A supplier of production equipment wants an automatic six-station flyer winder for workshops that make small fan and brushless motors. These shops wind stators with outward teeth, often one at a time, and lose the winding time while an operator loads. One standing operator should load bare cores while six others are being wound. Each lead must be held at the start and parted at the end without hand work.

The winder stands in a line of cabinets, indoors, beside other machines. It must hold its own six wire spools, each up to 180 mm across and 250 mm tall. Powered loading movements must not catch the operator's hands, and an emergency stop must remove drive power and air. Electrical equipment follows IEC 60204-1.

Sixty machines a year are planned. The maker is a small special-machine builder. It can spend only a few thousand euros on tooling for any one piece, and its two fitters have no time for fitting by hand.

| Target | Value |
|---|---|
| First core | 26 mm diameter, 8 mm stack, six teeth, 6 mm bore |
| Later cores | up to 40 mm and 0.2 kg |
| Copper wire | 0.05 to 0.30 mm, pull up to 5 N |
| Winding speed | at least 4,500 turns/min |
| Wire-guide reach, across × deep × high | at least 50 × 50 × 90 mm |
| Loading height | 850 to 1,050 mm |
| Cabinet width | 970 mm; fittings and feet up to 30 mm more a side |
| Depth, height | at most 1,050 mm, 2,300 mm |
| Mass, without wire | at most 400 kg |
| Supply | 220 V single-phase, 3.5 kW; air at 0.5 to 0.7 MPa |
| Works cost | at most €15,000 |

The designer's answer:

**What the wire asks for**

The wire sets two loads. While winding it pulls with up to 5 N. To part it, I must break it: 0.30 mm copper has 0.071 mm² of section, and at about 250 MPa it breaks at 18 N, or 108 N for six. The rest is speed, a small working box for leading the wire about, and a row of six stations inside 970 mm. A pitch of 120 mm puts the outer stations at 300 mm from the middle and leaves room for guard posts.

**Who moves, and who stands still**

Either the flyers travel or the cores do. The core unit is the lighter one, but it would have to carry six air-driven wire clamps along, and cores could be changed only with all three slides at one exact spot. So the arbors stand still and the flyer head rides on three slides behind them.

Loading straight onto the arbors would stop the machine and put hands among the flyers. Instead, three tables each carry two pins in front and two behind. The operator fills the front pins, the tables turn half a turn, and six grippers on one beam carry the cores back 100 mm. The beam lifts 30 mm, which takes a bare core about 12 mm over the tips of the arbors' pins.

Six spool canisters of 212 mm would need 1,272 mm in one row, so they stand on the roof in two rows of three, with the tensioners on a rack above. The wire drops behind the guard and enters each spindle from the rear.

**Six flyers from one motor**

Six small servos would allow each station its own speed, but they mean five more motors and drives. The cost limit speaks against them. One 1.5 kW motor turns a 40-tooth pulley, and one belt snakes over six 24-tooth pulleys: 3,000 × 40/24 = 5,000 rpm. Idlers between the spindles press the belt down, so that even the middle pulleys have about 60° of wrap, or four teeth. The motor gives 4.77 × 24/40 = 2.86 N m at the flyers. I estimate their inertia at 0.0012 kg m² together, so they reach 524 rad/s in about 0.22 s, and somewhat later with the motor's own rotor and the idlers. The price is that one broken wire stops all six.

Each spindle runs in its own turned cartridge, with a pair of 20 × 42 × 12 bearings in front and a floating bearing near the belt. The cartridges fit six 50 mm bores made in one setting in a 25.4 mm aluminium bar, which fixes the pitch without adjustment.

A nose in front of each flyer leads the wire over the tooth. It must stand still while the flyer spins, so it has its own bearing, and a sprung keeper forks the tooth's shoe with 0.2 mm of play. Off the tooth, the keeper slides out and its dog locks the nose to the spindle, so that it arrives at the next tooth the right way up. The lips leave 3 mm for the coil above and below the stack.

**Slides**

X and Y each have a 400 W servo on a 5 mm lead screw: 2π × 1.27 × 0.9/0.005 gives 1,430 N. By my estimate X moves 68 kg. Stopping that from 200 mm/s in 1.1 mm takes 68 × 18.2 = 1,240 N. The motor's rotor and the screw add about as much again, which its 4,300 N peak covers, so an axis that trips its switch should stop before its buffer. Z lifts about 30 kg, or 300 N, and its 750 W servo gives 2,600 N. A ball screw runs back under load, so this motor has a brake. Size 20 rails carry all three axes.

Saddle, column and Z slide are grey iron, sand cast. At 60 a year a pattern should pay, though its price has yet to be quoted, and welded ones would need stress relief before milling. The shapes have 1.2° of draft and 3 mm to mill off.

**Turning the cores and breaking the wire**

One 400 W servo turns all six arbors through 20:60 and a common belt, giving 3.8 N m. Six cutters would need six more actuators. Instead a clamp takes each lead, and the arbor turns until the wire breaks over the jaw's sharp edge. With a 40 mm core this takes 108 N × 0.020 m = 2.2 N m. The clamp squeezes with 78 N at 0.5 MPa; at a friction of 0.2 on two faces it holds 31 N against 18 N.

A ball plunger with a 6 to 9 N spring holds each core down with about 7 to 10 N, more than the wire's pull. Toes on the gripper fingers draw it off again. Fixtures sit in 10 mm sockets, and noses come off with two screws, so another core, up to 34 mm across, needs a set of change parts and no rebuilding.

**Air movements**

The lift carries about 15 kg and up to 12 N of cores, which it draws off their plungers: 147 + 12 + 60 = 219 N against 490 N from two 25 mm cylinders. A shaft with two levers keeps both sides level. Two 16 mm cylinders pull the beam with 160 N; the 9 kg or so that they move needs 27 N at 3 m/s². A table with four heavy cores has about 0.009 kg m² and reaches 180°/s in 0.1 s with 0.28 N m; its actuator gives 1.8. The grippers' toes lift a core; pressing it over its plunger takes up to 10 N and rests on friction, 2 × 0.2 × 34 = 13.6 N. If tests show slip, the fingers need a shoulder above the core.

**Frame, bed and guard**

Everything mechanical stands on one steel bed. At 18.6 mm it weighs 970 × 730 × 18.6 × 7.85 × 10⁻⁶ = 103 kg before its holes. A 25 mm plate would add 36 kg and break the mass limit. The frame is welded from 50.8 mm wide tube with 3 mm walls. Welding pulls it out of flat, so its top is ground before the bed goes on. Dowels and pins then place the front X rail, the tables and the pedestals, which spares the fitters.

Doors and panels are laser-cut or punched sheet. The guard is bolted aluminium profile with acrylic panes, which needs no tooling beyond drill jigs. Large sheets such as the sill and header still need deburring by hand, for which the fitters have no time. The sheet supplier has yet to be asked to do it.

Left open, the top ahead of the roof would let an arm down to the winding row through 257 mm, and the slot between the rear rails through 213 mm. A polycarbonate cover on the side rails closes the top. A flat 3 mm sheet would sag by about 65 mm over that width; with its edges turned up 30 mm it sags by 1 mm. The 41 mm ahead of it belong to the open front. A pane closes the rear slot, with an 11 mm notch for each wire, open at the top so that the pane comes off with the wires in.

**Leads, stops and service**

Leads to the slides rise through gripping entries onto masts and hang in free loops long enough for all three axes at their buffers. Emergency stop and side-door switches drop the contactor, set the Z brake and vent the air. Tables, lift and transfer run only while both green buttons are held.

Assembly goes upward: frame, backplate, bed, X, Y, column and head, then flyers, index unit, tables and beam, then the guard and roof, and last the top cover and the pane at the wires. A cartridge is built on the bench and goes in from the front. Canisters slide out under the rack.

**Check against the brief**

- Stations: met, six.
- First core: fixtures and noses are drawn for it; winding quality to be tested.
- Later cores: missed above 34 mm. As the tables turn, the wire clamps leave a core 18 mm of radius, and a 40 mm one needs 20 mm. How to move tables and clamps apart has to be worked out; the model doesn't have that room. Only the 26 mm set exists; other cores up to 34 mm are to be tested.
- Wire: the 0.8 mm nozzle passes every size, the tensioners give up to 4.9 N before the eyelets' drag, and the plunger's 7 N covers the pull; the finest wire is to be tested.
- Speed: 5,000 rpm by ratio. Vibration is to be tested, since the outer spindles sit 160 mm beyond the bar's last bolts.
- Reach: met, 60 × 60 × 100 mm for 50 × 50 × 90.
- Loading height: met, pin tips at 945 mm, between 850 and 1,050.
- Width: met, 970 mm, with handles 23.4 mm and feet 19.6 mm out on each side, of 30 allowed.
- Depth and height: met, 950 mm with the mains cord and about 2,090 mm, for 1,050 and 2,300.
- Line of cabinets: missed. The side doors swing out about 330 mm, and the breaker and louvres face the neighbours. They must move to the front or rear, unless the buyer grants a gap.
- Mass: estimated at 396 kg without wire, a thin margin; to be weighed. The screen called for under "Hands" has to fit, with its drive and lock and the locks for the lift and side doors, into the 4 kg left.
- Spools: their size, 180 × 250 mm, is met, with 194 mm clear at the canister's base and about 300 mm of height; the roof is to be tested under six full ones.
- Supply: motor ratings add up to 3.45 kW, before the controls. Winding uses the flyer and Y motors, 1.9 kW, so 3.5 kW should hold; to be measured. Air forces are worked at 0.5 MPa.
- Hands: missed. The front stays open, and the two-hand buttons do not cover winding. That needs a risk assessment before sale. The operator loads while the flyers turn, so before release a screen must part the tables from the winding row, locked shut before flyers, slides, arbors or wire clamps start and until all stand still. The screen itself may move only while both green buttons are held. Its place, path, drive and lock have to be worked out: a 26 mm core on a turning table passes the wire clamps with only 5 mm to spare, the beam must get through, and the top cover bars the way up. The model doesn't have the screen or its lock.
- Stop and IEC 60204-1: the stop functions are there, to be tested. The breaker, 468 mm up, has to rise above the 0.6 m that the standard asks of a main switch. Venting lets the beam sink up to 30 mm, so the lift needs a lock. The side doors need locks too, since their catches can open while the flyers still run down.
- Loading during winding: missed until the screen is in.
- Parting without hand work: provided for; the cycle is to be tested.
- Cost: not costed, so the €15,000 isn't shown; every piece has to be priced before release. The shared motors, the missing cutters and the plain stock sections serve it.

design.py (build123d, millimetres) builds the pieces and their assembly, and ends with product, the parts list, where each made piece names the folder of its shop programs. Its other words: bodies: what moves as one, the first standing still; joins: how the copies of a body hold; joints: a tree, each at 0 in the pose drawn; stops: copies that meet at the end of a range; loops: pins that close a linkage; couples: gears, screws, belts and cables; springs: their two ends; cables: drawn only; order: each copy with the way it comes from, and how far; show: about six seconds of the product at work; yearly: how many are made in a year; spec: the ratings, loads, sizes and flows of such a product; drives: what moves each axis; tools: tool points with their payload. Part 1 of 7:

FILE: design.py
"""Six-station flyer winder for small stators: cabinet, XYZ stack, flyers, index unit, loading tables, transfer beam, guard and wire rack."""
import math
from contextlib import contextmanager

from build123d import *


X, Y, Z = Vector(1, 0, 0), Vector(0, 1, 0), Vector(0, 0, 1)
SIDES = (-1, 1)

# Stock sheet and plate
THIN, SHEET, STOUT, STIFF, HEAVY, PLATE = 0.91, 1.52, 1.9, 2.28, 3.04, 4.76
CLEAR_T = 3  # polycarbonate

# Cabinet
WIDTH, DEPTH = 970, 730
HALF = WIDTH / 2
TUBE, TUBE_WALL, TUBE_R, LINTEL_H = 50.8, 3, 3, 25.4
SKIM = 0.4  # ground off the top of the welded frame
PAD_Z, PAD_T, PAD_W, PAD_L = 90, 15.88, 70, 175
BED, BED_T = 650, 18.6
LEG_Z, FRAME_TOP = PAD_Z + PAD_T, BED - BED_T
OPENING_LOW, OPENING_HIGH = LEG_Z + TUBE, FRAME_TOP + SKIM - LINTEL_H
OPENING_H, OPENING_MID = OPENING_HIGH - OPENING_LOW, (OPENING_HIGH + OPENING_LOW) / 2
LONG, SHORT = WIDTH - 2 * TUBE, DEPTH - 2 * TUBE
CROSS_Y = 390  # cross tube under the X slide
FLOOR_Z = OPENING_LOW - TUBE_R  # sheet floor
CASTER_AT = (35, 130)
LONG_BOLTS, SHORT_BOLTS = (-330, 330), (0,)
BED_BOLTS = [(x, y) for x in LONG_BOLTS for y in (TUBE / 2, DEPTH - TUBE / 2)] + [(s * (HALF - TUBE / 2), DEPTH / 2 + y) for s in SIDES for y in SHORT_BOLTS]
STRIP_W, PANEL_GAP, PANEL_INSET = 28, 2, 16
SIDE_SCREWS = (PANEL_INSET - SHORT / 2, SHORT / 2 - PANEL_INSET)
REAR_SCREWS = (PANEL_INSET - LONG / 2, 0, LONG / 2 - PANEL_INSET)
PANEL_ROWS = (PANEL_INSET - OPENING_H / 2, OPENING_H / 2 - PANEL_INSET)
DOOR_GAP, DOOR_DEEP, PIVOT_IN, DOOR_SWING = 2, 20, 9.5, 109
DOOR_W, DOOR_H = LONG / 2 - 4.5, OPENING_H - 2 * DOOR_GAP
DOOR_X = 1.5 + DOOR_W / 2
PIVOT_X = DOOR_X + DOOR_W / 2 - PIVOT_IN
LATCH_X, LATCH_W, LATCH_H, LATCH_CAM_Z = 40, 20, 80, 24
MULLION_W, CATCH_X, CAM_PLAY, CAM_RAMP, CAM_RAMP_X = 44, -14, 0.5, (2, 7), -12
LOUVRE_L, LOUVRE_W, LOUVRE_H, LOUVRE_PITCH = 74, 11, 5, (117, 21.5)
LOUVRE_LOW, LOUVRE_ROWS = 242 - OPENING_MID, {"right": 6, "left": 12}
RECESS_W, RECESS_H, RECESS_DEEP, RECESS_AT = 113, 132, 40, (23, 86)
BREAKER_NOSE, BREAKER_SCREWS = (54, 45), [(s * 36, 0) for s in SIDES]
BAY_HALF, BAY_LOW, BAY_HIGH, BAY_BACK, STEP_Y, STEP_Z = 328, 193, 573, 650, 690, 254
STEP_HOLES, GLAND_X, INLET_X, STEP_HOLE_Z = [(263, 12), (110, 16), (-142, 24), (-193, 14), (-243, 24)], 203, 161, 225
FILTER_X, OILER_X, AIR_Z, AIR_OUT = 166, 102, 440, 32
AIR_SCREWS = [((FILTER_X + OILER_X) / 2 + s * 6, 483) for s in SIDES]
PRESSURE_AT, LOOM_HOLE = (260, 527), (-305, 540)
VALVES, VALVE_PITCH, MANIFOLD_AT = 7, 23, (-131, 420)
MANIFOLD_SCREWS = [(s * 90, 0) for s in SIDES]
EXHAUST_AT, EXHAUST_PORT_Z, EXHAUST_SCREWS = (INLET_X, 540), 40, [(s * 26, 0) for s in SIDES]  # safety exhaust valve on the floor
VALVE_X = [MANIFOLD_AT[0] + (k - (VALVES - 1) / 2) * VALVE_PITCH for k in range(VALVES)]

# Tray and sill
TRAY_FRONT, TRAY_TOP, APRON_LOW, CHEEK_LOW, UPSTAND, LIP_Z, LIP_OUT = -200, 768, 693, 635, 788, 624, 40
WELL_HALF, WELL_FRONT, WELL_LOW = 405, -180, (696, 656)
DIVIDERS = (-WELL_HALF - SHEET / 2, -WELL_HALF / 3, WELL_HALF / 3, WELL_HALF + SHEET / 2)
BUTTON_X, BUTTON_Y = 442, (-122, -68)
TRAY_SCREWS, TRAY_SCREW_Z = (-425, -270, 0, 270, 425), 778
TRAY_FEET, TRAY_CABLE = (-455, 455), (425, 728)
SILL_TOP, SILL_FOOT, SILL_SCREWS = 850, 34, [(x, 21) for x in (-390, 0, 390)]

# Guard
POST, BAR, SLOT = 40, 30, 8.2
GUARD_TOP, CAP_T = 1432, 3
POST_X, POST_L = HALF - POST / 2, GUARD_TOP - BED
INNER = HALF - POST
SLOT_FLOOR, SLOT_LIP = 7.5, 3.5
LOW_RAIL, TOP_RAIL, MID_RAILS, ROOF_RAIL_Y = BED + POST / 2, GUARD_TOP - POST / 2, (860, 1113), 277
SIDE_RAIL_L, CROSS_RAIL_L = DEPTH - 2 * POST, 2 * INNER
SIDE_RAIL_BOLTS, REAR_RAIL_BOLTS = (-230, 230), (-380, 380)
PANES = {"low": (BED + POST, MID_RAILS[0] - POST / 2), "middle": (MID_RAILS[0] + POST / 2, MID_RAILS[1] - POST / 2 - 4), "tall": (MID_RAILS[1] + POST / 2, GUARD_TOP - POST)}
PANE_NOTCH, PANE_TIE = 26, 40  # of the middle pane, from its top: depth of the wires' notches, and the screws at the posts
PANE_SCREWS, PANE_INSET, PANE_Y = (-428, 0, 428), 12, DEPTH - 10
GATE_LOW, GATE_H, GATE_W, GATE_EDGE = BED + POST + 2, POST_L - 2 * POST - 4, SIDE_RAIL_L / 2 - 3.5, POST + 2
GATE_PANE = (GATE_W - 2 * BAR + 17, GATE_H - 2 * BAR + 17)
HINGE_IN, HINGE_H, HINGE_T = 130, 48, 6
HINGE_Z = (GATE_LOW + HINGE_IN, GATE_LOW + GATE_H - HINGE_IN)
HANDLE_PITCH, HANDLE_IN = 120, 32
ROOF_Y = ROOF_RAIL_Y - POST / 2
TOP_COVER_Y, TOP_COVER_LIP, TOP_COVER_SCREWS = (POST + 1, ROOF_Y - 1), 30, (75, 222)
HEADER_W, HEADER_TOP, HEADER_R, HEADER_SCREWS, ROOF_SCREWS = 875, 1585, 35, (-400, 0, 400), (-420, 420)
ROOF_CABLE = (432, 548)
LAMP_L, LAMP_SCREWS, LAMP_OFFSET, LAMP_DROP = 700, (-135, 135), 7, 4
ACTUATOR_T, ACTUATOR_SCREWS = 5, (38, 58)  # below the door's top
GUSSET, GUSSET_HOLE = 38, 24
RACK_Y, RACK_TOP, RACK_BAR_Z = 518, 1855, 1833
CANISTER_D, CANISTER_H, LID_H = 212, 310, 28
CANISTERS = [(330 - 265 * k, 410) for k in range(3)] + [(265 * k - 330, 590) for k in range(3)]
WIRE_EYES = [(120 * k - 300, DEPTH + 9) for k in range(6)]  # where the wires drop behind the guard
TENSIONER_X, TENSIONER_W, TENSIONER_H, TENSIONER_L = 12, 54, 184, 128
LOOM_D, LOOM_AT, TIE_X = 8, (6, -BAR / 2 - 4), 29  # the loom under the rack bar, and its tie beside each tensioner
SCREEN_X, SCREEN_Z, SCREEN_Y, BOX_W, BOX_H, BOX_DEEP = 288, 1309, -20, 210, 224, 60
SCREEN_UP, SCREEN_CUT = 27, (192, 138)
KNUCKLE, KNUCKLE_L, KNUCKLE_REACH, KNUCKLE_Z = 25.4, 38, 26, 70
BOX_SCREWS, BOX_CABLE = (-70, 70), (80, -85)

# Stations
PITCH, STATIONS = 120, 6
STATION_X = [(k - (STATIONS - 1) / 2) * PITCH for k in range(STATIONS)]
WORK_Z, ARBOR_Y = 935, 250
X_TRAVEL, Y_TRAVEL, Z_TRAVEL = (-30, 30), (-43, 17), (-10, 90)  # all work is done within these
TRIP = 1  # the limit switches trip so far beyond; an axis stops from full speed in 1.1 more
X_RANGE, Y_RANGE, Z_RANGE = [(low - over, high + over) for (low, high), over in ((X_TRAVEL, 5), (Y_TRAVEL, 3), (Z_TRAVEL, 4))]  # from buffer to buffer

# XYZ stack
GUIDE_H, BLOCK_L, BLOCK_HOLES, RAIL_PITCH, RAIL_SEAT = 28, 50, 32, 60, 7
LONG_RAIL, SHORT_RAIL = 420, 220
CAST_T, CAST_STOCK, DRAFT = 24, 3, 1.2
X_RAILS, X_BLOCKS = (399, 640), (-150, 150)
RAIL_W, BLOCK_W = 20, 42
RAIL_PINS = [(x, X_RAILS[0] - RAIL_W / 2 - 2.5) for x in (-180, 0, 180)]  # the front X rail is laid against these
SADDLE_Z = BED + GUIDE_H
SADDLE_TOP = SADDLE_Z + CAST_T
SADDLE_Y, SADDLE_HALF, SADDLE_WING, SADDLE_WINDOW, SADDLE_DECK = (376, 675), 232, (-292, 408, 512), (156, 423, 606), (-103, 535)
Y_RAILS, Y_RAIL_MID, Y_BLOCKS = (-185, 185), 564, (540, 620)
COLUMN_Y, COLUMN_Z = 518, SADDLE_TOP + GUIDE_H
COLUMN_HALF, COLUMN_DEEP, COLUMN_H, COLUMN_BASE, COLUMN_FOOT = 220, 134, 155, 12, 160
COLUMN_RIB, COLUMN_BOSS = 124, (70, 810)  # depth of the ribs; inner side and top of the boss for the Z striker
Z_RAILS, Z_RAIL_MID, Z_BLOCKS = (-125, 125), 782, (792, 852)
SLIDE_Y, SLIDE_T, SLIDE_HALF, SLIDE_Z = COLUMN_Y - GUIDE_H, 20, 150, (668, 900)
LEAD, SCREW_H, BRACKET_L, BRACKET_W, SCREW_MID, SCREW_END = 5, 31, 80, 63.5, 150, 215
BRACKET_FEET = [(s * 16.5, u) for s in SIDES for u in (29, 57)]
TONGUE_Z, TONGUE_T, TONGUE_L, NUT_BRACKET_T = GUIDE_H + CAST_T - SCREW_H, 12, 81, 31.75
TONGUE_SCREWS = [(47, -8), (73, 8)]  # beside the screw's axis, and along it
TONGUE_DOWELS = [(v, -u) for v, u in TONGUE_SCREWS]
X_SCREW_Y, Y_SCREW_X, Y_NUT_Y = 340, -255, 585
Y_MOTOR_Y = Y_NUT_Y + sum(Y_RANGE) / 2 - SCREW_MID
BUFFER_D, BUFFER_STUD, SWITCH_L = 20, 14, 26
SWITCH_SIDE = BLOCK_W / 2 + 2 + SWITCH_L / 2
X_STRIKER, Y_STRIKER, Z_STRIKER = (Y_SCREW_X, 463), (-125, 621), (85, 795)  # under the saddle, under the column, on the column's face
X_BUFFERS = [(X_STRIKER[0] + r + s * BUFFER_D, X_STRIKER[1]) for s, r in zip(SIDES, X_RANGE)]
Y_BUFFERS = [(Y_STRIKER[0], Y_STRIKER[1] + r + s * BUFFER_D) for s, r in zip(SIDES, Y_RANGE)]
Z_BUFFERS = [(Z_STRIKER[0], Z_STRIKER[1] - r - s * BUFFER_D) for s, r in zip(SIDES, Z_RANGE)]
X_SWITCHES = [(x + r + s * (BLOCK_L / 2 + TRIP), X_RAILS[1] - SWITCH_SIDE) for s, x, r in zip(SIDES, X_BLOCKS, X_TRAVEL)]
Y_SWITCHES = [(Y_RAILS[1] + SWITCH_SIDE, y + r + s * (BLOCK_L / 2 + TRIP)) for s, y, r in zip(SIDES, Y_BLOCKS, Y_TRAVEL)]
Z_SWITCHES = [(Z_RAILS[0] + SWITCH_SIDE, z - r + s * (BLOCK_L / 2 + TRIP)) for s, z, r in zip(SIDES, Z_BLOCKS, Z_TRAVEL[::-1])]
Z_SCREW_Y, Z_BELT_SPAN, Z_BELT_ANGLE, Z_PLATE_T, Z_NUT_Z = 564, 80, 25, 12.7, 718
Z_MOTOR = (X * Z_BELT_SPAN).rotate(Axis.Z, Z_BELT_ANGLE)
Z_PLATE_Z, Z_PLATE_SCREWS = COLUMN_Z + COLUMN_H, [(x, y) for x in Z_RAILS for y in (548, 630)]
Z_PLATE_HALF, Z_PLATE_Y = 138, (-26, 80)
Z_NUT_SCREWS, Z_NUT_BRACKET_W = (-19, 19), 57.15
#            flange, pilot, bolt circle, hole, shaft, shaft length, body length, ear
SERVO_400 = (60, 50, 70, 5.5, 14, 30, 98, 7)
SERVO_750 = (80, 70, 90, 6.6, 19, 35, 140, 8)
SERVO_1500 = (100, 95, 115, 9, 19, 55, 145, 10)

# Flyers
BELT_PITCH, BELT_W, BELT_T, PULLEY_L, BELT_MID = 5, 15, 2, 31, 10.5
IDLER_D, IDLER_L, IDLER_MID, IDLER_OFFSET, IDLER_THROW = 36, 28, 15, 10, 3
BOX_L, BOX_Z, BOX_HIGH, BOX_T = 680, 868, 120.65, 25.4
BOX_BACK = SLIDE_Y - SLIDE_T
BOX_FRONT = BOX_BACK - BOX_T
BOX_BOLTS, BOX_DOWELS, BOX_BOLT_Z = (-140, -105, 105, 140), (-64, 64), 883
FLYER_MOTOR_Z, FLYER_BELT_Y = 815, SLIDE_Y + IDLER_MID
TOP_IDLERS, LOW_IDLERS = [(x + PITCH / 2, WORK_Z + IDLER_OFFSET) for x in STATION_X[:-1]], [(s * 45, 880) for s in SIDES]
HOME_R, HOME_L, HOME_GAP, TAIL_BORE, SPINDLE_FLAT = 45, 70, 1, (12, 139), (9.2, 8)
NOSE_Y, NOSE_L, NOSE_T = 300, 27, 11  # as wide as a tooth's shoe
COIL, NOSE_EDGE_R, NOSE_SEAT, NOSE_FOOT, NOSE_FLOOR, NOSE_RELIEF = 3, 3, 3.2, 7, 11.6, 2  # room for the end turns, and for the screws' heads; from the nose's back: feet, floor of the mouth, relief
KEEPER_W, KEEPER_FORK, KEEPER_OUT, KEEPER_BACK, KEEPER_STEM, KEEPER_TRAVEL = 10, 1.5, 0.3, 4, 4, 9.5
KEEPER_SPRING = (0.4, 5.8, 6, 18.5, 13.8)  # wire, outside, active coils, free and fitted length
DOG, DOG_SLOT, DOG_RECESS = (2, 8), 2.2, 9
CARRIER_Y, CARRIER_D, CARRIER_L, CARRIER_SCREWS, CARRIER_PILOT = NOSE_Y + NOSE_L, 44, 7.94, (-17.5, 17.5), 1.5
SPINDLE_TIP = CARRIER_Y - CARRIER_PILOT
RING_Y, RING_D, FLYER_DISC_Y, FLYER_HUB_Y, COLLAR_Y, EYE_Y, NOZZLE_R = 312, 76, 336, 342, 355, 348.5, 31
CARTRIDGE_Y, FRONT_BEARING_Y, CAP_FLANGE, CAP_PCD = 364, 366, 6, 49
CARTRIDGE_D, CARTRIDGE_FLANGE, CARTRIDGE_FLANGE_T, CARTRIDGE_PCD, CARTRIDGE_PILOT = 56, 75, 8, 66, 50
PULLEY_END = FLYER_BELT_Y + BELT_MID
CARTRIDGE_END, SPINDLE_END = PULLEY_END - PULLEY_L, PULLEY_END + 10
BELT_GUARD_Y, BELT_GUARD_HALF, BELT_GUARD_LOW, BELT_GUARD_SCREWS = 529, 350, 862, (-330, 0, 330)
BELT_GUARD_GAP = (157, 903)  # half width and top of the opening for the column
SHUTTER_TOP, SHUTTER_SCREWS, WIRE_SLOT = BELT_GUARD_GAP[1] + Z_RANGE[1] + 8, (-105, -35, 35, 105), 11
Z_GUARD_X, Z_GUARD_H, Z_GUARD_FEET = (-34, 116), 50, (-3, 53)
Z_GUARD_SCREWS = [(x + s * 10, sum(Z_GUARD_FEET) / 2) for s, x in zip(SIDES, Z_GUARD_X)]
FRONT_BEARING, REAR_BEARING, GUIDE_BEARING, ARBOR_BEARING = (20, 42, 12), (20, 37, 9), (12, 24, 6), (15, 32, 9)

# Index unit
HOUSING, HOUSING_X, HOUSING_TOP, HOUSING_LIP = 44.45, (-353, 345), 865, 3.45
HOUSING_LOW, HOUSING_FRONT = HOUSING_TOP - HOUSING, ARBOR_Y - HOUSING / 2
SEAT_Z = HOUSING_LOW + HOUSING_LIP
FIXTURE_Z, SHANK, SHANK_L, STACK, CORE_D, CORE_BORE = 883, 10, 32, 8, 26, 6
PIN_TAPER, PLUNGER, PLUNGER_BALL, PLUNGER_RISE, PLUNGER_STROKE = (6, 1.1), (3, 4), 2.4, 0.9, 0.5  # the ball's centre lies just above the core
ARBOR_NUT_Z = SEAT_Z - PULLEY_L
STAGE_TOP = ARBOR_NUT_Z - 8
INDEX_IDLERS = [(x + PITCH / 2, ARBOR_Y + IDLER_OFFSET) for x in STATION_X[:-1]]
RETURN_IDLERS, RETURN_TEETH, RETURN_L = [(s * 148, ARBOR_Y - 17) for s in SIDES], 16, 26
INDEX_MOTOR, INDEX_MOTOR_Z = (STATION_X[-1], ARBOR_Y - 73.1), 750
PEDESTAL_X, PEDESTAL_W, PEDESTAL_T, PEDESTAL_BOLTS, PEDESTAL_BOLT_Z = (-222, 222), 50.8, 25.4, (-14, 14), 840
PEDESTAL_DEEP, PEDESTAL_GROOVE, PEDESTAL_DOWEL_Z = 38.1, (15.5, 789, 814.5), 832  # the groove's floor from the front, its lower and upper side
PEDESTAL_Y = HOUSING_FRONT - PEDESTAL_T
INDEX_FEET = [(INDEX_MOTOR[0] + 62, INDEX_MOTOR[1] + y) for y in (-22, 22)]
PEDESTAL_TOP, INDEX_GUARD_Y, INDEX_GUARD_HALF, INDEX_GUARD_LOW = HOUSING_TOP - 10, 155, 353, 758
COVER_T, COVER_SCREWS = 6.35, [(-17, -15), (17, 15)]
COVER_TOP = HOUSING_TOP + COVER_T
SHIELD_X, SHIELD_Y, SHIELD_FOOT, SHIELD_SCREW, SHIELD_DOWELS = 25, (-20, 3), (14, 12), (34.5, -3), (-15, 9)
WING_L, WING_ANGLE, WING_ROOT, WING_TIP = 17.5, 62, 15, 2
CLAMP_AT, CLAMP_H, CLAMP_SCREWS, CLAMP_STROKE, CLAMP_FEET = (50, -6), 43, (-12, 12), 20, (9.5, 21)
CLAMP_GAP = CLAMP_STROKE - 1  # the jaw lands before the piston does, and draws the lead ahead of the nozzle's orbit
WIND_Y, CLEAR_Y = (Y_TRAVEL[0], Y_TRAVEL[0] + 4), -30  # Y while a tooth is wound, and while the core indexes
HOOK_X, HOOK_Y = 28, -36  # while the wire is laid into its clamp

# Loading tables
TABLE_X, TABLE_Y, TABLE_PINS, TABLE_T, LOBE_R = (-2 * PITCH, 0, 2 * PITCH), 100, (PITCH / 2, 50), 19.05, 12
TURNER_H, TURNER_SCREWS, TURNER_PCD, TABLE_POST_D, TABLE_SCREWS = 54, (-39, 39), 40, 28, (-8, 8)
TURNER_DOWELS, POST_DOWELS = [(-24, -26), (24, 26)], ((TURNER_PCD / 2, 0), (0, 9))  # in the post's foot and top
TABLE_Z = FIXTURE_Z - TABLE_T

# Transfer beam
LIFT_X, LIFT_POSTS, LIFT_ROD_Y, LIFT_STROKE, TRANSFER = 418, (97, 147), 197, 30, 100
LIFT_POST_D, LIFT_POST_L, LIFT_SOCKET, BUSH_SCREWS = 15.875, 410, 20, (-19, 19)
LINK_Y, LINK_Z, LINK_D, LINK_BUSH, LINK_X, LINK_FEET = 272, 745, 19.05, (22.225, 1.6), 394.5, [(-18, -13), (-18, 13)]  # the shaft that keeps both sides of the lift in step
LEVER_T, LEVER_HUB, LEVER_FORK, LEVER_SLOT = 12.7, 32, (70, 85), 6.08
LEVER_X, ROD_PIN_Z = LINK_X + LINK_BUSH[1] + 0.4, LINK_Z + LIFT_STROKE / 2
LIFTER_H, LIFTER_ROD, LIFTER_SCREWS = 51, 36, [(-14, 14), (14, -14)]
BEAM_Z, BEAM_T, BEAM_L, BEAM_Y, BEAM_W = 1074, 12.7, 880, 82, 88.9
MINI_H, MINI_L, MINI_SCREWS, CARRIAGE_Y = 13, 200, [110 + 25 * k for k in range(7)], (105, 151)
LIFT_TOP, LIFT_BLOCK_T, LIFT_BLOCK_W, LIFT_BLOCK_END = BEAM_Z - MINI_H, 31.75, 44.45, 290
LIFT_LOW = LIFT_TOP - LIFT_BLOCK_T
LIFT_SEAT = 6.5  # for the heads of the posts' screws
MOUNT_T, MOUNT_SCREWS = 9.53, (-12, 12)
OVERSTROKE, STOP_ROD_IN, STOP_ROD_L, STOP_COLLAR_L = 5, 24, 160, 10  # the collars end the transfer before the pistons do
HOOD_TOP, HOOD_W, HOOD_SCREWS = 1157, 106, (-30, 30)
SPLITTER_Z, SPLITTER_SCREWS, SPLITTER_DEEP, SENSOR_HOLE = 1104, (-22, 22), 16, (PITCH / 2, BEAM_Y + 10)
BEAM_LAMP_Y = BEAM_Y + BEAM_W - 5.5
HOOD_END = BEAM_L / 2 + 3
END_HOOD_X = (STATION_X[-1] + PITCH - HOOD_W / 2 + HOOD_END) / 2
END_HOOD_W, END_HOOD_SCREWS = 2 * (HOOD_END - END_HOOD_X), (-24, 24)
HEAD_Y, HANGER_L, HEAD_SCREWS, GRIPPER_L, JAW_X, JAW_STROKE = TABLE_Y + TABLE_PINS[1], 36, (-9, 9), 53, 15.5, 3
FORK = 1.6
JAW_GRIP = JAW_X - math.sqrt((CORE_D / 2) ** 2 - FORK ** 2)  # the fingers meet the core before their stroke ends
GRIPPER_Z, FINGER_L, FINGER_SCREWS, TOE = BEAM_Z - HANGER_L, 26, (4, 11), (1, 2)  # the toe reaches under the core
AIR_RAIL_Y, AIR_RAIL_SCREWS, AIR_RAIL_PORTS = 118, (-345, 345), (-14, 14)

# Electrics
BACKPLATE_Y, BACKPLATE_HALF, BACKPLATE_FOOT = 260, 400, 36
BACKPLATE_SCREWS = [(x, BACKPLATE_Y + 23) for x in (-360, 0, 360)]
#                         x, z, width, height, depth
UNITS = {"Flyer drive": [(-345, 460, 80, 160, 175)], "Z drive": [(-260, 460, 50, 160, 165)],
         "Servo drive": [(x, 460, 40, 160, 150) for x in (-195, -135, -75)], "Controller": [(120, 480, 160, 110, 60)],
         "Power supply": [(-70, 255, 60, 120, 110)], "Terminal block": [(-200, 255, 140, 50, 45)], "Brake resistor": [(-345, 260, 40, 140, 30)],
         "Contactor": [(220, 255, 45, 80, 90)], "Mains filter": [(330, 255, 60, 100, 45)], "Safety relay": [(110, 255, 25, 100, 110)], "Two hand relay": [(65, 255, 25, 100, 110)]}
BOARD_AT, BOARD_W, BOARD_H, BOARD_T, BOARD_LIFT = (310, 470), 100, 70, 1.6, 10
BOARD_PLUGS = {"supply": (-44, 0), "inputs": (0, -27), "valves": (0, 27)}
WINDOWS = [(-385, -25, 565, 615), (25, 385, 565, 615), (25, 385, 330, 380), (-42, 28, 410, 530)]  # for cables and tubes
FLOOR_CLIP, CLIP_H = (340, 110), 4
EARTH_STUDS = {"backplate": (-310, 190), "floor": (-270, 150), "bed": (-200, 125), "door": (395, 230), "side": (-150, 165), "breaker": (-42, -40), "bay": (-290, 310)}
BAY_HOLE_D, ROOF_HOLE_D, TRAY_HOLE_D = 16, 18, 20
BOARD_HOLES = [(s * (BOARD_W / 2 - 5), t * (BOARD_H / 2 - 5)) for s in SIDES for t in SIDES]
#                x, y, diameter
GROMMETS = {"left front": (-376, 70, 30), "right front": (376, 70, 30), "left table": (-120, 165, 30), "right table": (120, 165, 30), "index": (229, 183, 30),
            "left": (-385, 332, 50), "right": (385, 332, 50), "right rear": (375, 600, 50), "left rear": (-375, 600, 50)}
MASTS, MAST_TOP, MAST_OFF, MAST_FEET = {"left": -X, "right": X, "right rear": -Y}, 790, 33, [(48, s * 18) for s in SIDES]  # the side on which each stands
LEAD_PITCH, LEAD_CLAMP_H = 16, 16
LEAD_CLAMPS = {"Flyer lead clamp": (9, 6), "Motor lead clamp": (7, 6), "Tube clamp": (6, 6), "Signal lead clamp": (4, 4), "Switch lead clamp": (3, 3)}
BOX_CLAMPS, COLUMN_CLAMP, SADDLE_CLAMP, BRACKET_CLAMP, BEAM_CLAMPS = [(s * 240, 880) for s in SIDES], (196, 580), (223, 566), 10, [(-332, 158), (-370, 158)]
# The tops of the slack loops, with x outward from the middle; a pair is the first and the second lead of a clamp
FLYER_BIGHTS, SWITCH_BIGHTS, SADDLE_BIGHTS = [(390, 385, 920), (420, 385, 910)], [(395, 365, 910), (420, 375, 900)], [(360, 385, 848), (370, 395, 858)]
COLUMN_BIGHT, DOOR_BIGHT = (310, 855), (330, 75, 260)  # x and z; x, y and z
LEAD_LEAVES = BOX_L / 2 - 5  # up to here the head's leads lie along the flyer box

LEAD_IN = 0.5  # chamfer at the mouth of a bored seat

# Metric coarse threads: pitch, clearance hole
THREAD = {3: (0.5, 3.4), 4: (0.7, 4.5), 5: (0.8, 5.5), 6: (1, 6.6), 8: (1.25, 9), 10: (1.5, 11), 12: (1.75, 13.5), 16: (2, 17.5)}
# Self-clinching nuts: hole, body, height behind the sheet. Rivet nuts: hole, length
CLINCH, RIVET = {3: (4.2, 6.3, 1.5), 4: (5.4, 7.9, 2), 5: (6.4, 8.7, 2)}, {5: (7, 11.5), 6: (9, 14)}
# DIN 6885 keys by shaft: width, depth in the shaft, depth in the hub
KEYS, KEY_L = {12: (4, 2.5, 1.8), 14: (5, 3, 2.3), 19: (6, 3.5, 2.8)}, 20
# ISO 2338 dowel pins: diameter, length
SMALL_DOWEL, DOWEL, LONG_DOWEL, STOUT_DOWEL = (3, 8), (5, 16), (6, 30), (8, 24)
DOWEL_FIT, DOWEL_FLOAT = 0.02, 1.5  # a sliding dowel's play


# ---------------------------------------------------------------- features

FEATURES = []  # the holes and turned outlines of the piece last built, for its program


def at(point, z=Z, x=None):
    """A place at a point, with its z axis and, if it matters, its x axis."""
    z = Vector(z)
    return Plane(origin=Vector(point), x_dir=Vector(x) if x is not None else (Y if abs(z.X) > 0.9 else X), z_dir=z).location


def ring_of(pcd, count, first=45):
    return [(pcd / 2 * math.cos(a), pcd / 2 * math.sin(a)) for a in (math.radians(first + 360 * k / count) for k in range(count))]


def level(points, z):
    return [(x, y, z) for x, y in points]


def upright(points, y):
    return [(x, y, z) for x, z in points]


def block(x0, x1, y0, y1, z0, z1, mode=Mode.ADD):
    with Locations(((x0 + x1) / 2, (y0 + y1) / 2, (z0 + z1) / 2)):
        Box(abs(x1 - x0), abs(y1 - y0), abs(z1 - z0), mode=mode)


def rods(points, along, d, length, mode=Mode.ADD):
    with Locations(*[at(p, along) for p in points]):
        Cylinder(d / 2, length, align=(Align.CENTER, Align.CENTER, Align.MIN), mode=mode)


def outline(corners, plane=Plane.XY):
    """A sketch through corners (u, v) or (u, v, radius)."""
    spots, ends = [Vector(c[0], c[1]) for c in corners], []
    for k, corner in enumerate(corners):
        here = spots[k]
        back, on = (spots[k - 1] - here).normalized(), (spots[(k + 1) % len(spots)] - here).normalized()
        r, half = corner[2] if len(corner) > 2 else 0, math.acos(max(-1, min(1, back.dot(on)))) / 2
        ends.append((here + back * (r / math.tan(half)), here + (back + on).normalized() * (r / math.sin(half) - r), here + on * (r / math.tan(half))) if r else (here, None, here))
    with BuildSketch(plane) as sketch:
        with BuildLine():
            for k, (start, middle, end) in enumerate(ends):
                if (start - ends[k - 1][2]).length > 1e-6:
                    Line(ends[k - 1][2], start)
                if middle is not None:
                    ThreePointArc(start, middle, end)
        make_face()
    return sketch.sketch


def oblong(u0, u1, v0, v1, r=0):
    return [(u0, v0, r), (u1, v0, r), (u1, v1, r), (u0, v1, r)]


def slab(corners, start, end, plane=Plane.XY, mode=Mode.ADD):
    """An outline on a plane, extruded from start to end along the plane's normal."""
    extrude(outline(corners, plane.offset(start)), amount=end - start, dir=plane.z_dir, mode=mode)


def hexagon(flats):
    return ring_of(flats / math.cos(math.pi / 6), 6, 0)


def turned(corners):
    """A body of revolution about z, through corners (r, z) or (r, z, chamfer)."""
    points = []
    for k, corner in enumerate(corners):
        here = Vector(*corner[:2])
        near = [Vector(*corners[j % len(corners)][:2]) for j in (k - 1, k + 1)]
        points += [here + (p - here).normalized() * corner[2] for p in near] if len(corner) > 2 else [here]
    FEATURES.append({"turned": [(p.X, p.Y) for p in points]})
    revolve(outline([(p.X, p.Y) for p in points], Plane.XZ), Axis.Z)


def spun(corners):
    """A body of revolution about z, through corners (r, z) or (r, z, radius)."""
    revolve(outline(corners, Plane.XZ), Axis.Z)


def sleeve(bore, outside, z0, z1, chamfer=0.3):
    turned([(bore / 2, z0, chamfer), (outside / 2, z0, chamfer), (outside / 2, z1, chamfer), (bore / 2, z1, chamfer)])


def drilled(points, along, d, depth, **how):
    """Plain holes; how: ream=True or bore=True for a fit, flat=True for a counterbore, jig=True where the laser must leave them."""
    FEATURES.extend({"at": Vector(p), "along": Vector(along), "d": d, "depth": depth, **how} for p in points)
    rods(points, along, d, depth, Mode.SUBTRACT)
    if how.get("bore"):
        with Locations(*[at(p, along) for p in points]):
            Cone(d / 2 + LEAD_IN, d / 2, LEAD_IN, align=(Align.CENTER, Align.CENTER, Align.MIN), mode=Mode.SUBTRACT)


def cleared(points, along, size, depth, **how):
    drilled(points, along, THREAD[size][1], depth, **how)


def tapped(points, along, size, depth, blind=False, pitch=None):
    """Threads at their major diameter; a blind one is drilled three pitches deeper."""
    pitch = pitch or THREAD[size][0]
    core, deep = round(size - pitch + 0.001, 1), depth + 3 * pitch * blind
    FEATURES.extend({"at": Vector(p), "along": Vector(along), "d": core, "depth": deep, "tap": size, "pitch": pitch, "tap_depth": depth, "blind": blind} for p in points)
    rods(points, along, size, depth, Mode.SUBTRACT)
    if blind:
        rods(points, along, core, deep, Mode.SUBTRACT)


def dowelled(points, along, pin, depth, press=False, blind=False):
    """Reamed for a dowel that is pressed in, or that slides in; a blind hole goes 2 beyond its end."""
    drilled(points, along, pin[0] + (-0.01 if press else DOWEL_FIT), depth + 2 * blind, ream=True, blind=blind)


def slotted(point, along, toward, pin, depth):
    """For the second dowel of a pair: a close fit across, and long toward the first, so that it sets only the angle."""
    with BuildSketch(Plane(origin=point, x_dir=toward, z_dir=along)) as slot:
        SlotCenterToCenter(DOWEL_FLOAT, pin[0] + DOWEL_FIT)
    FEATURES.append({"at": Vector(point), "along": Vector(along), "d": pin[0] + DOWEL_FIT, "depth": depth, "slot": slot.sketch.wire()})
    extrude(slot.sketch, amount=depth, dir=along, mode=Mode.SUBTRACT)


def clinched(points, along, size, t):
    """For self-clinching nuts, where the sheet is too thin for a thread."""
    drilled(points, along, CLINCH[size][0], t, jig=True)


def riveted(points, along, size):
    """For countersunk rivet nuts in a tube's wall."""
    hole = RIVET[size][0]
    drilled(points, along, hole, TUBE_WALL, countersink=hole + 2)
    with Locations(*[at(p, along) for p in points]):
        Cone(hole / 2 + 1, hole / 2, 1, align=(Align.CENTER, Align.CENTER, Align.MIN), mode=Mode.SUBTRACT)


def keyway(shaft, middle):
    """A closed keyway at -x of a shaft along z."""
    wide, deep, _ = KEYS[shaft]
    with BuildSketch(Plane.YZ.offset(deep - shaft / 2)) as slot:
        with Locations((0, middle)):
            SlotOverall(KEY_L, wide, rotation=90)
    extrude(slot.sketch, amount=-deep, mode=Mode.SUBTRACT)


def countersunk(points, along, size, depth):
    """For ISO 10642 heads."""
    head = 2.24 * size + 0.2
    cleared(points, along, size, depth, countersink=head)
    with Locations(*[at(p, along) for p in points]):
        Cone(head / 2, 0, head / 2, align=(Align.CENTER, Align.CENTER, Align.MIN), mode=Mode.SUBTRACT)


def folded(path, t, start, end, plane):
    """Sheet of one section: path is its middle line on the plane, and each corner is a bend of inner radius t."""
    spots, left, right = [Vector(*p) for p in path], [], []
    for k, here in enumerate(spots):
        before = (here - spots[k - 1] if k else spots[1] - here).normalized()
        after = (spots[k + 1] - here).normalized() if k + 1 < len(spots) else before
        turn, shift = before.cross(after).Z, Z.cross(before + after) * (t / 2 / (1 + before.dot(after)))
        radii = (0, 0) if abs(turn) < 1e-9 else (t, 2 * t) if turn > 0 else (2 * t, t)
        left.append(((here + shift).X, (here + shift).Y, radii[0]))
        right.append(((here - shift).X, (here - shift).Y, radii[1]))
    slab(left + right[::-1], start, end, plane)


def flange(start, end, out, up, leg, t, angle=90):
    """A bend of inner radius t and a straight leg, on the sheet's edge from start to end (on its inner face)."""
    start, end, a = Vector(start), Vector(end), math.radians(angle)
    arc = lambda r, turn: Vector(r * math.sin(turn), t - r * math.cos(turn))
    run = Vector(math.cos(a), math.sin(a)) * leg
    with BuildSketch(Plane(origin=start, x_dir=out, z_dir=out.cross(up))) as section:
        with BuildLine():
            ThreePointArc(arc(t, 0), arc(t, a / 2), arc(t, a))
            Polyline(arc(t, a), arc(t, a) + run, arc(2 * t, a) + run, arc(2 * t, a))
            ThreePointArc(arc(2 * t, a), arc(2 * t, a / 2), arc(2 * t, 0))
            Line(arc(2 * t, 0), arc(t, 0))
        make_face()
    extrude(section.sketch, amount=(end - start).length, dir=(end - start).normalized())


def pan(width, height, deep, t):
    """A sheet on z = 0 with its four edges folded up."""
    u, v = width / 2 - 2 * t, height / 2 - 2 * t
    block(-u, u, -v, v, 0, t)
    for s in SIDES:
        flange((s * u, -v, t), (s * u, v, t), X * s, Z, deep - 2 * t, t)
        flange((-u, s * v, t), (u, s * v, t), Y * s, Z, deep - 2 * t, t)


def rail_holes(length):
    count = int((length - 30) // RAIL_PITCH) + 1
    return [(k - (count - 1) / 2) * RAIL_PITCH for k in range(count)]


def pulley_r(teeth):
    """Outside radius of an HTD 5M pulley."""
    return teeth * BELT_PITCH / (2 * math.pi) - 0.57


def louvres(hand):
    return [((i - 1.5) * LOUVRE_PITCH[0], LOUVRE_LOW + j * LOUVRE_PITCH[1]) for j in range(LOUVRE_ROWS[hand]) for i in range(4)]


X_RAIL_SCREWS = [(x, y) for y in X_RAILS for x in rail_holes(LONG_RAIL)]
Y_RAIL_SCREWS = [(x, Y_RAIL_MID + y) for x in Y_RAILS for y in rail_holes(SHORT_RAIL)]
Z_RAIL_SCREWS = [(x, Z_RAIL_MID + z) for x in Z_RAILS for z in rail_holes(SHORT_RAIL)]
X_BLOCK_SCREWS = [(x, y + s * BLOCK_HOLES / 2) for x in X_BLOCKS for y in X_RAILS for s in SIDES]
Y_BLOCK_SCREWS = [(x + s * BLOCK_HOLES / 2, y) for x in Y_RAILS for y in Y_BLOCKS for s in SIDES]
Z_BLOCK_SCREWS = [(x + s * BLOCK_HOLES / 2, z) for x in Z_RAILS for z in Z_BLOCKS for s in SIDES]
X_BRACKET_SCREWS = [(SCREW_MID - u, X_SCREW_Y + v) for v, u in BRACKET_FEET]
Y_BRACKET_SCREWS = [(Y_SCREW_X + v, Y_MOTOR_Y + u) for v, u in BRACKET_FEET]
GUARD_BOLTS = [(s * POST_X, DEPTH / 2 + y) for s in SIDES for y in SIDE_RAIL_BOLTS] + [(x, DEPTH - POST / 2) for x in REAR_RAIL_BOLTS]
PEDESTAL_PINS = [(x, PEDESTAL_Y + PEDESTAL_DEEP / 2) for x in PEDESTAL_X]
PEDESTAL_FEET = [(x + u, y) for x, y in PEDESTAL_PINS for u in PEDESTAL_BOLTS]
TURNER_PINS = [(x + u, TABLE_Y + v) for x in TABLE_X for u, v in TURNER_DOWELS]
LINK_SCREWS = [(s * (LINK_X + u), LINK_Y + v) for s in SIDES for u, v in LINK_FEET]
mast_at = lambda name: at((*GROMMETS[name][:2], BED), Z, MASTS[name])
MAST_SCREWS = [tuple((mast_at(name) * Pos(*p)).position)[:2] for name in MASTS for p in MAST_FEET]
FLOOR_SCREWS = BACKPLATE_SCREWS + [(EXHAUST_AT[0] + u, EXHAUST_AT[1] + v) for u, v in EXHAUST_SCREWS]
x_tongue = lambda points: [(-u, X_SCREW_Y + v) for v, u in points]
y_tongue = lambda points: [(Y_SCREW_X + v, Y_NUT_Y + u) for v, u in points]
BAY_SCREWS = AIR_SCREWS + [(PRESSURE_AT[0], PRESSURE_AT[1] + s * 22) for s in SIDES] + [(MANIFOLD_AT[0] + u, MANIFOLD_AT[1] + v) for u, v in MANIFOLD_SCREWS]
PILLARS = [(BOARD_AT[0] + u, BOARD_AT[1] + v) for u, v in BOARD_HOLES]
idler_bolts = lambda points: [(x + IDLER_THROW, v) for x, v in points]
UNIT_SCREWS = {name: [(x, z + s * (h / 2 + 7)) for x, z, w, h, d in rows for s in SIDES] for name, rows in UNITS.items()}


# ---------------------------------------------------------------- cabinet

def frame_tube(height, length):
    """Steel box section along z, TUBE wide in x."""
    slab(oblong(-TUBE / 2, TUBE / 2, -height / 2, height / 2, TUBE_R), -length / 2, length / 2)
    block(TUBE_WALL - TUBE / 2, TUBE / 2 - TUBE_WALL, TUBE_WALL - height / 2, height / 2 - TUBE_WALL, -length / 2, length / 2, Mode.SUBTRACT)


def top_tube(length):
    """Its top, at +y, is ground flat with the rest of the frame's."""
    frame_tube(LINTEL_H, length)
    block(-TUBE, TUBE, LINTEL_H / 2 - SKIM, LINTEL_H, -length, length, Mode.SUBTRACT)


def make_leg():
    with BuildPart() as part:
        frame_tube(TUBE, FRAME_TOP - LEG_Z)
    return part.part


def make_long_sill():
    with BuildPart() as part:
        frame_tube(TUBE, LONG)
        riveted([(PIVOT_IN - TUBE / 2, TUBE / 2, s * PIVOT_X) for s in SIDES], -Y, 5)  # door pivots
    return part.part


def make_short_sill():
    with BuildPart() as part:
        frame_tube(TUBE, SHORT)
    return part.part


def make_long_lintel():
    with BuildPart() as part:
        top_tube(LONG)
        riveted([(0, LINTEL_H / 2 - SKIM, x) for x in LONG_BOLTS], -Y, 6)
        riveted([(PIVOT_IN - TUBE / 2, -LINTEL_H / 2, s * PIVOT_X) for s in SIDES], Y, 5)
    return part.part


def make_short_lintel():
    with BuildPart() as part:
        top_tube(SHORT)
        riveted([(0, LINTEL_H / 2 - SKIM, y) for y in SHORT_BOLTS], -Y, 6)
    return part.part


def make_cross_tube():
    with BuildPart() as part:
        top_tube(LONG)
    return part.part


def make_corner_pad():
    with BuildPart() as part:
        slab(oblong(0, PAD_W, 0, PAD_L, TUBE_R), -PAD_T / 2, PAD_T / 2)
        tapped([(TUBE / 2, TUBE / 2, PAD_T / 2)], -Z, 16, PAD_T)
        tapped([(*CASTER_AT, PAD_T / 2)], -Z, 12, PAD_T)
    return part.part


def panel_strip(length, screws):
    with BuildPart() as part:
        block(-length / 2, length / 2, 0, STRIP_W, -PLATE / 2, PLATE / 2)
        tapped([(x, PANEL_INSET, PLATE / 2) for x in screws], -Z, 5, PLATE)
    return part.part


def make_side_strip():
    return panel_strip(SHORT, SIDE_SCREWS)


def make_rear_strip():
    return panel_strip(LONG, REAR_SCREWS)


def make_mullion():
    with BuildPart() as part:
        block(-MULLION_W / 2, MULLION_W / 2, -OPENING_H / 2, OPENING_H / 2, 0, PLATE)
        tapped([(CATCH_X, 0, PLATE)], -Z, 4, PLATE)
    return part.part


def make_floor():
    with BuildPart() as part:
        block(-LONG / 2, LONG / 2, TUBE, DEPTH - TUBE, -STOUT, 0)
        clinched(level(FLOOR_SCREWS, 0), -Z, 4, STOUT)
    return part.part


def make_bed():
    """Its top, z = 0, is ground parallel to its underside, and carries every mechanism on bare seats."""
    lifts = [(s * LIFT_X, y) for s in SIDES for y in LIFT_POSTS]
    lifters = [(s * LIFT_X + u, LIFT_ROD_Y + v) for s in SIDES for u, v in LIFTER_SCREWS]
    with BuildPart() as part:
        slab(oblong(-HALF, HALF, 0, DEPTH, TUBE_R), -BED_T, 0)
        for x, y, d in GROMMETS.values():
            drilled([(x, y, 0)], -Z, d, BED_T)
        drilled(level(lifts, 0), -Z, 18, BED_T)
        countersunk(level(BED_BOLTS, 0), -Z, 6, BED_T)
        cleared(level(PEDESTAL_FEET, 0), -Z, 8, BED_T)
        dowelled(level(RAIL_PINS + TURNER_PINS, 0), -Z, DOWEL, 11, press=True, blind=True)
        dowelled(level(PEDESTAL_PINS, 0), -Z, STOUT_DOWEL, BED_T, press=True)
        tapped(level(X_SWITCHES, 0), -Z, 3, 8, blind=True)
        tapped([(x, y + v, 0) for x, y in lifts for v in BUSH_SCREWS], -Z, 4, 12, blind=True)
        tapped(level(BACKPLATE_SCREWS, -BED_T), Z, 4, 9, blind=True)
        tapped(level(X_RAIL_SCREWS + SILL_SCREWS + INDEX_FEET + LINK_SCREWS + MAST_SCREWS + lifters, 0), -Z, 5, 12, blind=True)
        tapped(level(X_BRACKET_SCREWS + GUARD_BOLTS + [(x + u, TABLE_Y) for x in TABLE_X for u in TURNER_SCREWS], 0), -Z, 6, 12, blind=True)
        tapped(level(X_BUFFERS, 0), -Z, 10, BED_T)
        tapped([(x, 0, -BED_T / 2) for x in TRAY_FEET], Y, 5, 10, blind=True)
    return part.part


def make_cable_mast():
    """Holds the leads that rise through the bed, where their free loops begin; the origin is the hole in the bed."""
    t, top, u, w = HEAVY, MAST_TOP - BED, MAST_OFF + HEAVY / 2, 33
    with BuildPart() as part:
        folded([(MAST_FEET[0][0] + 8, t / 2), (u, t / 2), (u, top - t / 2), (-w, top - t / 2)], t, -w, w, Plane.XZ)
        drilled([(0, 0, top)], -Z, GROMMETS["left"][2], t)
        cleared(level(MAST_FEET, t), -Z, 5, t)
    return part.part


def cabinet_door(latch):
    """The face lies on z = 0, the pivots at +x."""
    with BuildPart() as part:
        pan(DOOR_W, DOOR_H, DOOR_DEEP, SHEET)
        for s in SIDES:
            drilled([(DOOR_W / 2 - PIVOT_IN, s * DOOR_H / 2, PIVOT_IN)], Y * -s, 6.2, SHEET, jig=True)
        if latch:
            slab(oblong(LATCH_X - DOOR_X - LATCH_W / 2, LATCH_X - DOOR_X + LATCH_W / 2, -LATCH_H / 2, LATCH_H / 2, 1), 0, SHEET, mode=Mode.SUBTRACT)
    return part.part


def make_left_door():
    return cabinet_door(False)


def make_right_door():
    return cabinet_door(True)


def panel(length, screws):
    """A cabinet panel; its outer face is z = 0."""
    slab(oblong(PANEL_GAP - length / 2, length / 2 - PANEL_GAP, PANEL_GAP - OPENING_H / 2, OPENING_H / 2 - PANEL_GAP), -SHEET, 0)
    cleared([(u, v, 0) for u in screws for v in PANEL_ROWS], -Z, 5, SHEET)


def louvre_hood(drop):
    """The room under a hood that opens toward -y, lowered by drop."""
    l, w, h = LOUVRE_L / 2, LOUVRE_W / 2, LOUVRE_H
    with BuildPart() as hood:
        slab([(-l, -SHEET - 1 - drop), (l, -SHEET - 1 - drop), (l, -drop), (l - h, h - drop), (h - l, h - drop), (-l, -drop)], -w, w, Plane.XZ)
        slab([(-w, -SHEET - 1 - drop), (w, -SHEET - 1 - drop), (w, -drop), (-w, h - drop)], -l, l, Plane.YZ, Mode.INTERSECT)
    return hood.part


def side_panel(hand):
    outer, inner = louvre_hood(0), louvre_hood(SHEET)
    with BuildPart() as part:
        panel(SHORT, SIDE_SCREWS)
        with Locations(*louvres(hand)):
            add(outer)
        with Locations(*[(u, v, 0) for u, v in louvres(hand)]):
            add(inner, mode=Mode.SUBTRACT)
        if hand == "right":
            u, v = RECESS_AT
            block(u - RECESS_W / 2, u + RECESS_W / 2, v - RECESS_H / 2, v + RECESS_H / 2, -SHEET, 0, Mode.SUBTRACT)
    return part.part


def make_left_panel():
    return side_panel("left")


def make_right_panel():
    return side_panel("right")


def make_breaker_box():
    with BuildPart() as part:
        pan(RECESS_W + 2 * SHEET, RECESS_H + 2 * SHEET, RECESS_DEEP, SHEET)
        u, v = BREAKER_NOSE[0] / 2 + 0.5, BREAKER_NOSE[1] / 2 + 0.5
        block(-u, u, -v, v, 0, SHEET, Mode.SUBTRACT)
        cleared(level(BREAKER_SCREWS, SHEET), -Z, 4, SHEET)
    return part.part


def make_rear_panel():
    with BuildPart() as part:
        panel(LONG, REAR_SCREWS)
        block(-BAY_HALF, BAY_HALF, BAY_LOW - OPENING_MID, BAY_HIGH - OPENING_MID, -SHEET, 0, Mode.SUBTRACT)
    return part.part


def make_bay():
    """Roof, back wall, step and floor of the air bay; the origin is the foot of the back wall's face, at the step's height."""
    t, mouth, step, high, low = STOUT, DEPTH - SHEET - BAY_BACK, STEP_Y - BAY_BACK, BAY_HIGH - STEP_Z, BAY_LOW - STEP_Z
    wall = lambda points: [(x, 0, z - STEP_Z) for x, z in points]
    with BuildPart() as part:
        folded([(mouth, high + t / 2), (-t / 2, high + t / 2), (-t / 2, -t / 2), (step - t / 2, -t / 2), (step - t / 2, low - t / 2), (mouth, low - t / 2)], t, -BAY_HALF, BAY_HALF, Plane.YZ)
        clinched(wall(BAY_SCREWS), -Y, 4, t)
        drilled(wall([LOOM_HOLE, PRESSURE_AT]), -Y, BAY_HOLE_D, t)
        for x, d in STEP_HOLES + [(GLAND_X, 16.2), (INLET_X, 16.2)]:
            drilled([(x, step, STEP_HOLE_Z - STEP_Z)], -Y, d, t)
        slab(oblong(VALVE_X[0] - 12, VALVE_X[-1] + 12, 10, step - 12, 5), -t, 0, mode=Mode.SUBTRACT)  # the tubes go down here
    return part.part


def make_bay_cheek():
    with BuildPart() as part:
        slab(oblong(-STOUT, DEPTH - SHEET - BAY_BACK, BAY_LOW - STEP_Z - STOUT, BAY_HIGH - STEP_Z + STOUT), -STOUT / 2, STOUT / 2)
        drilled([(AIR_OUT, AIR_Z - STEP_Z, STOUT / 2)], -Z, BAY_HOLE_D, STOUT)
    return part.part

def make_backplate():
    """Its face is y = 0 and its foot z = 0."""
    t, high = STOUT, FRAME_TOP - FLOOR_Z
    face = lambda points: [(x, 0, z - FLOOR_Z) for x, z in points]
    with BuildPart() as part:
        folded([(BACKPLATE_FOOT, t / 2), (t / 2, t / 2), (t / 2, high - t / 2), (BACKPLATE_FOOT, high - t / 2)], t, -BACKPLATE_HALF, BACKPLATE_HALF, Plane.YZ)
        for z in (t, high):
            cleared([(x, y - BACKPLATE_Y, z) for x, y in BACKPLATE_SCREWS], -Z, 4, t)
        clinched(face([p for row in UNIT_SCREWS.values() for p in row]), Y, 4, t)
        clinched(face(PILLARS), Y, 3, t)
        for x0, x1, z0, z1 in WINDOWS:
            slab(oblong(x0, x1, z0 - FLOOR_Z, z1 - FLOOR_Z, 10), -t, 0, Plane.XZ, Mode.SUBTRACT)
    return part.part


def make_valve_board():
    with BuildPart() as part:
        block(-BOARD_W / 2, BOARD_W / 2, -BOARD_H / 2, BOARD_H / 2, 0, BOARD_T)
        drilled(level(BOARD_HOLES, BOARD_T), -Z, 3.2, BOARD_T)
    return part.part


def make_latch_cam():
    """The ramp on its leading edge draws the door shut."""
    rise, run = CAM_RAMP
    with BuildPart() as part:
        slab([(9, -9, 9), (9, 9, 9), (-32, 9, 4), (-32, -9, 4)], 0, HEAVY)
        slab(oblong(-4.1, 4.1, -4.1, 4.1), 0, HEAVY, mode=Mode.SUBTRACT)
        slab([(9 - run, 0), (9, 0), (9, rise)], -32, CAM_RAMP_X, Plane.YZ, Mode.SUBTRACT)
    return part.part


# ---------------------------------------------------------------- tray: TIG-welded stainless; z = 0 is its top

def make_tray_top():
    t = SHEET
    with BuildPart() as part:
        folded([(-t, -t / 2), (TRAY_FRONT + t / 2, -t / 2), (TRAY_FRONT + t / 2, APRON_LOW - TRAY_TOP)], t, -HALF, HALF, Plane.YZ)
        slab([(-WELL_HALF, 0), (-WELL_HALF, WELL_FRONT, 2), (WELL_HALF, WELL_FRONT, 2), (WELL_HALF, 0)], -t, 0, mode=Mode.SUBTRACT)
        drilled([(s * BUTTON_X, y, 0) for s in SIDES for y in BUTTON_Y], -Z, 22.4, t)
    return part.part


def make_tray_back():
    t, low = SHEET, LIP_Z - TRAY_TOP
    with BuildPart() as part:
        folded([(-t / 2, UPSTAND - TRAY_TOP), (-t / 2, low + t / 2), (-LIP_OUT, low + t / 2)], t, -HALF, HALF, Plane.YZ)
        cleared([(x, -t, TRAY_SCREW_Z - TRAY_TOP) for x in TRAY_SCREWS] + [(x, -t, BED - BED_T / 2 - TRAY_TOP) for x in TRAY_FEET], Y, 5, t)
        drilled([(s * TRAY_CABLE[0], -t, TRAY_CABLE[1] - TRAY_TOP) for s in SIDES], Y, TRAY_HOLE_D, t)
    return part.part


def tray_rib(front_low, back_low):
    front, t = TRAY_FRONT + SHEET, SHEET
    with BuildPart() as part:
        slab([(front, front_low - TRAY_TOP), (-t, back_low - TRAY_TOP), (-t, -t), (front, -t, 2)], -t / 2, t / 2)
    return part.part


def make_tray_cheek():
    return tray_rib(APRON_LOW, CHEEK_LOW)


def make_tray_divider():
    return tray_rib(*WELL_LOW)


WELL_SLOPE = Vector(0, TRAY_FRONT + 2 * SHEET, WELL_LOW[0] - WELL_LOW[1])


def make_tray_floor():
    with BuildPart() as part:
        block(-WELL_HALF - SHEET, WELL_HALF + SHEET, 0, WELL_SLOPE.length - 0.35, 0, SHEET)
    return part.part


def make_sill():
    t = HEAVY
    with BuildPart() as part:
        folded([(t / 2, SILL_TOP - BED), (t / 2, t / 2), (SILL_FOOT, t / 2)], t, 0.5 - INNER, INNER - 0.5, Plane.YZ)
        cleared(level(SILL_SCREWS, t), -Z, 5, t)
        clinched([(x, 0, TRAY_SCREW_Z - BED) for x in TRAY_SCREWS], Y, 5, t)
        drilled([(s * TRAY_CABLE[0], 0, TRAY_CABLE[1] - BED) for s in SIDES], Y, TRAY_HOLE_D, t)
    return part.part
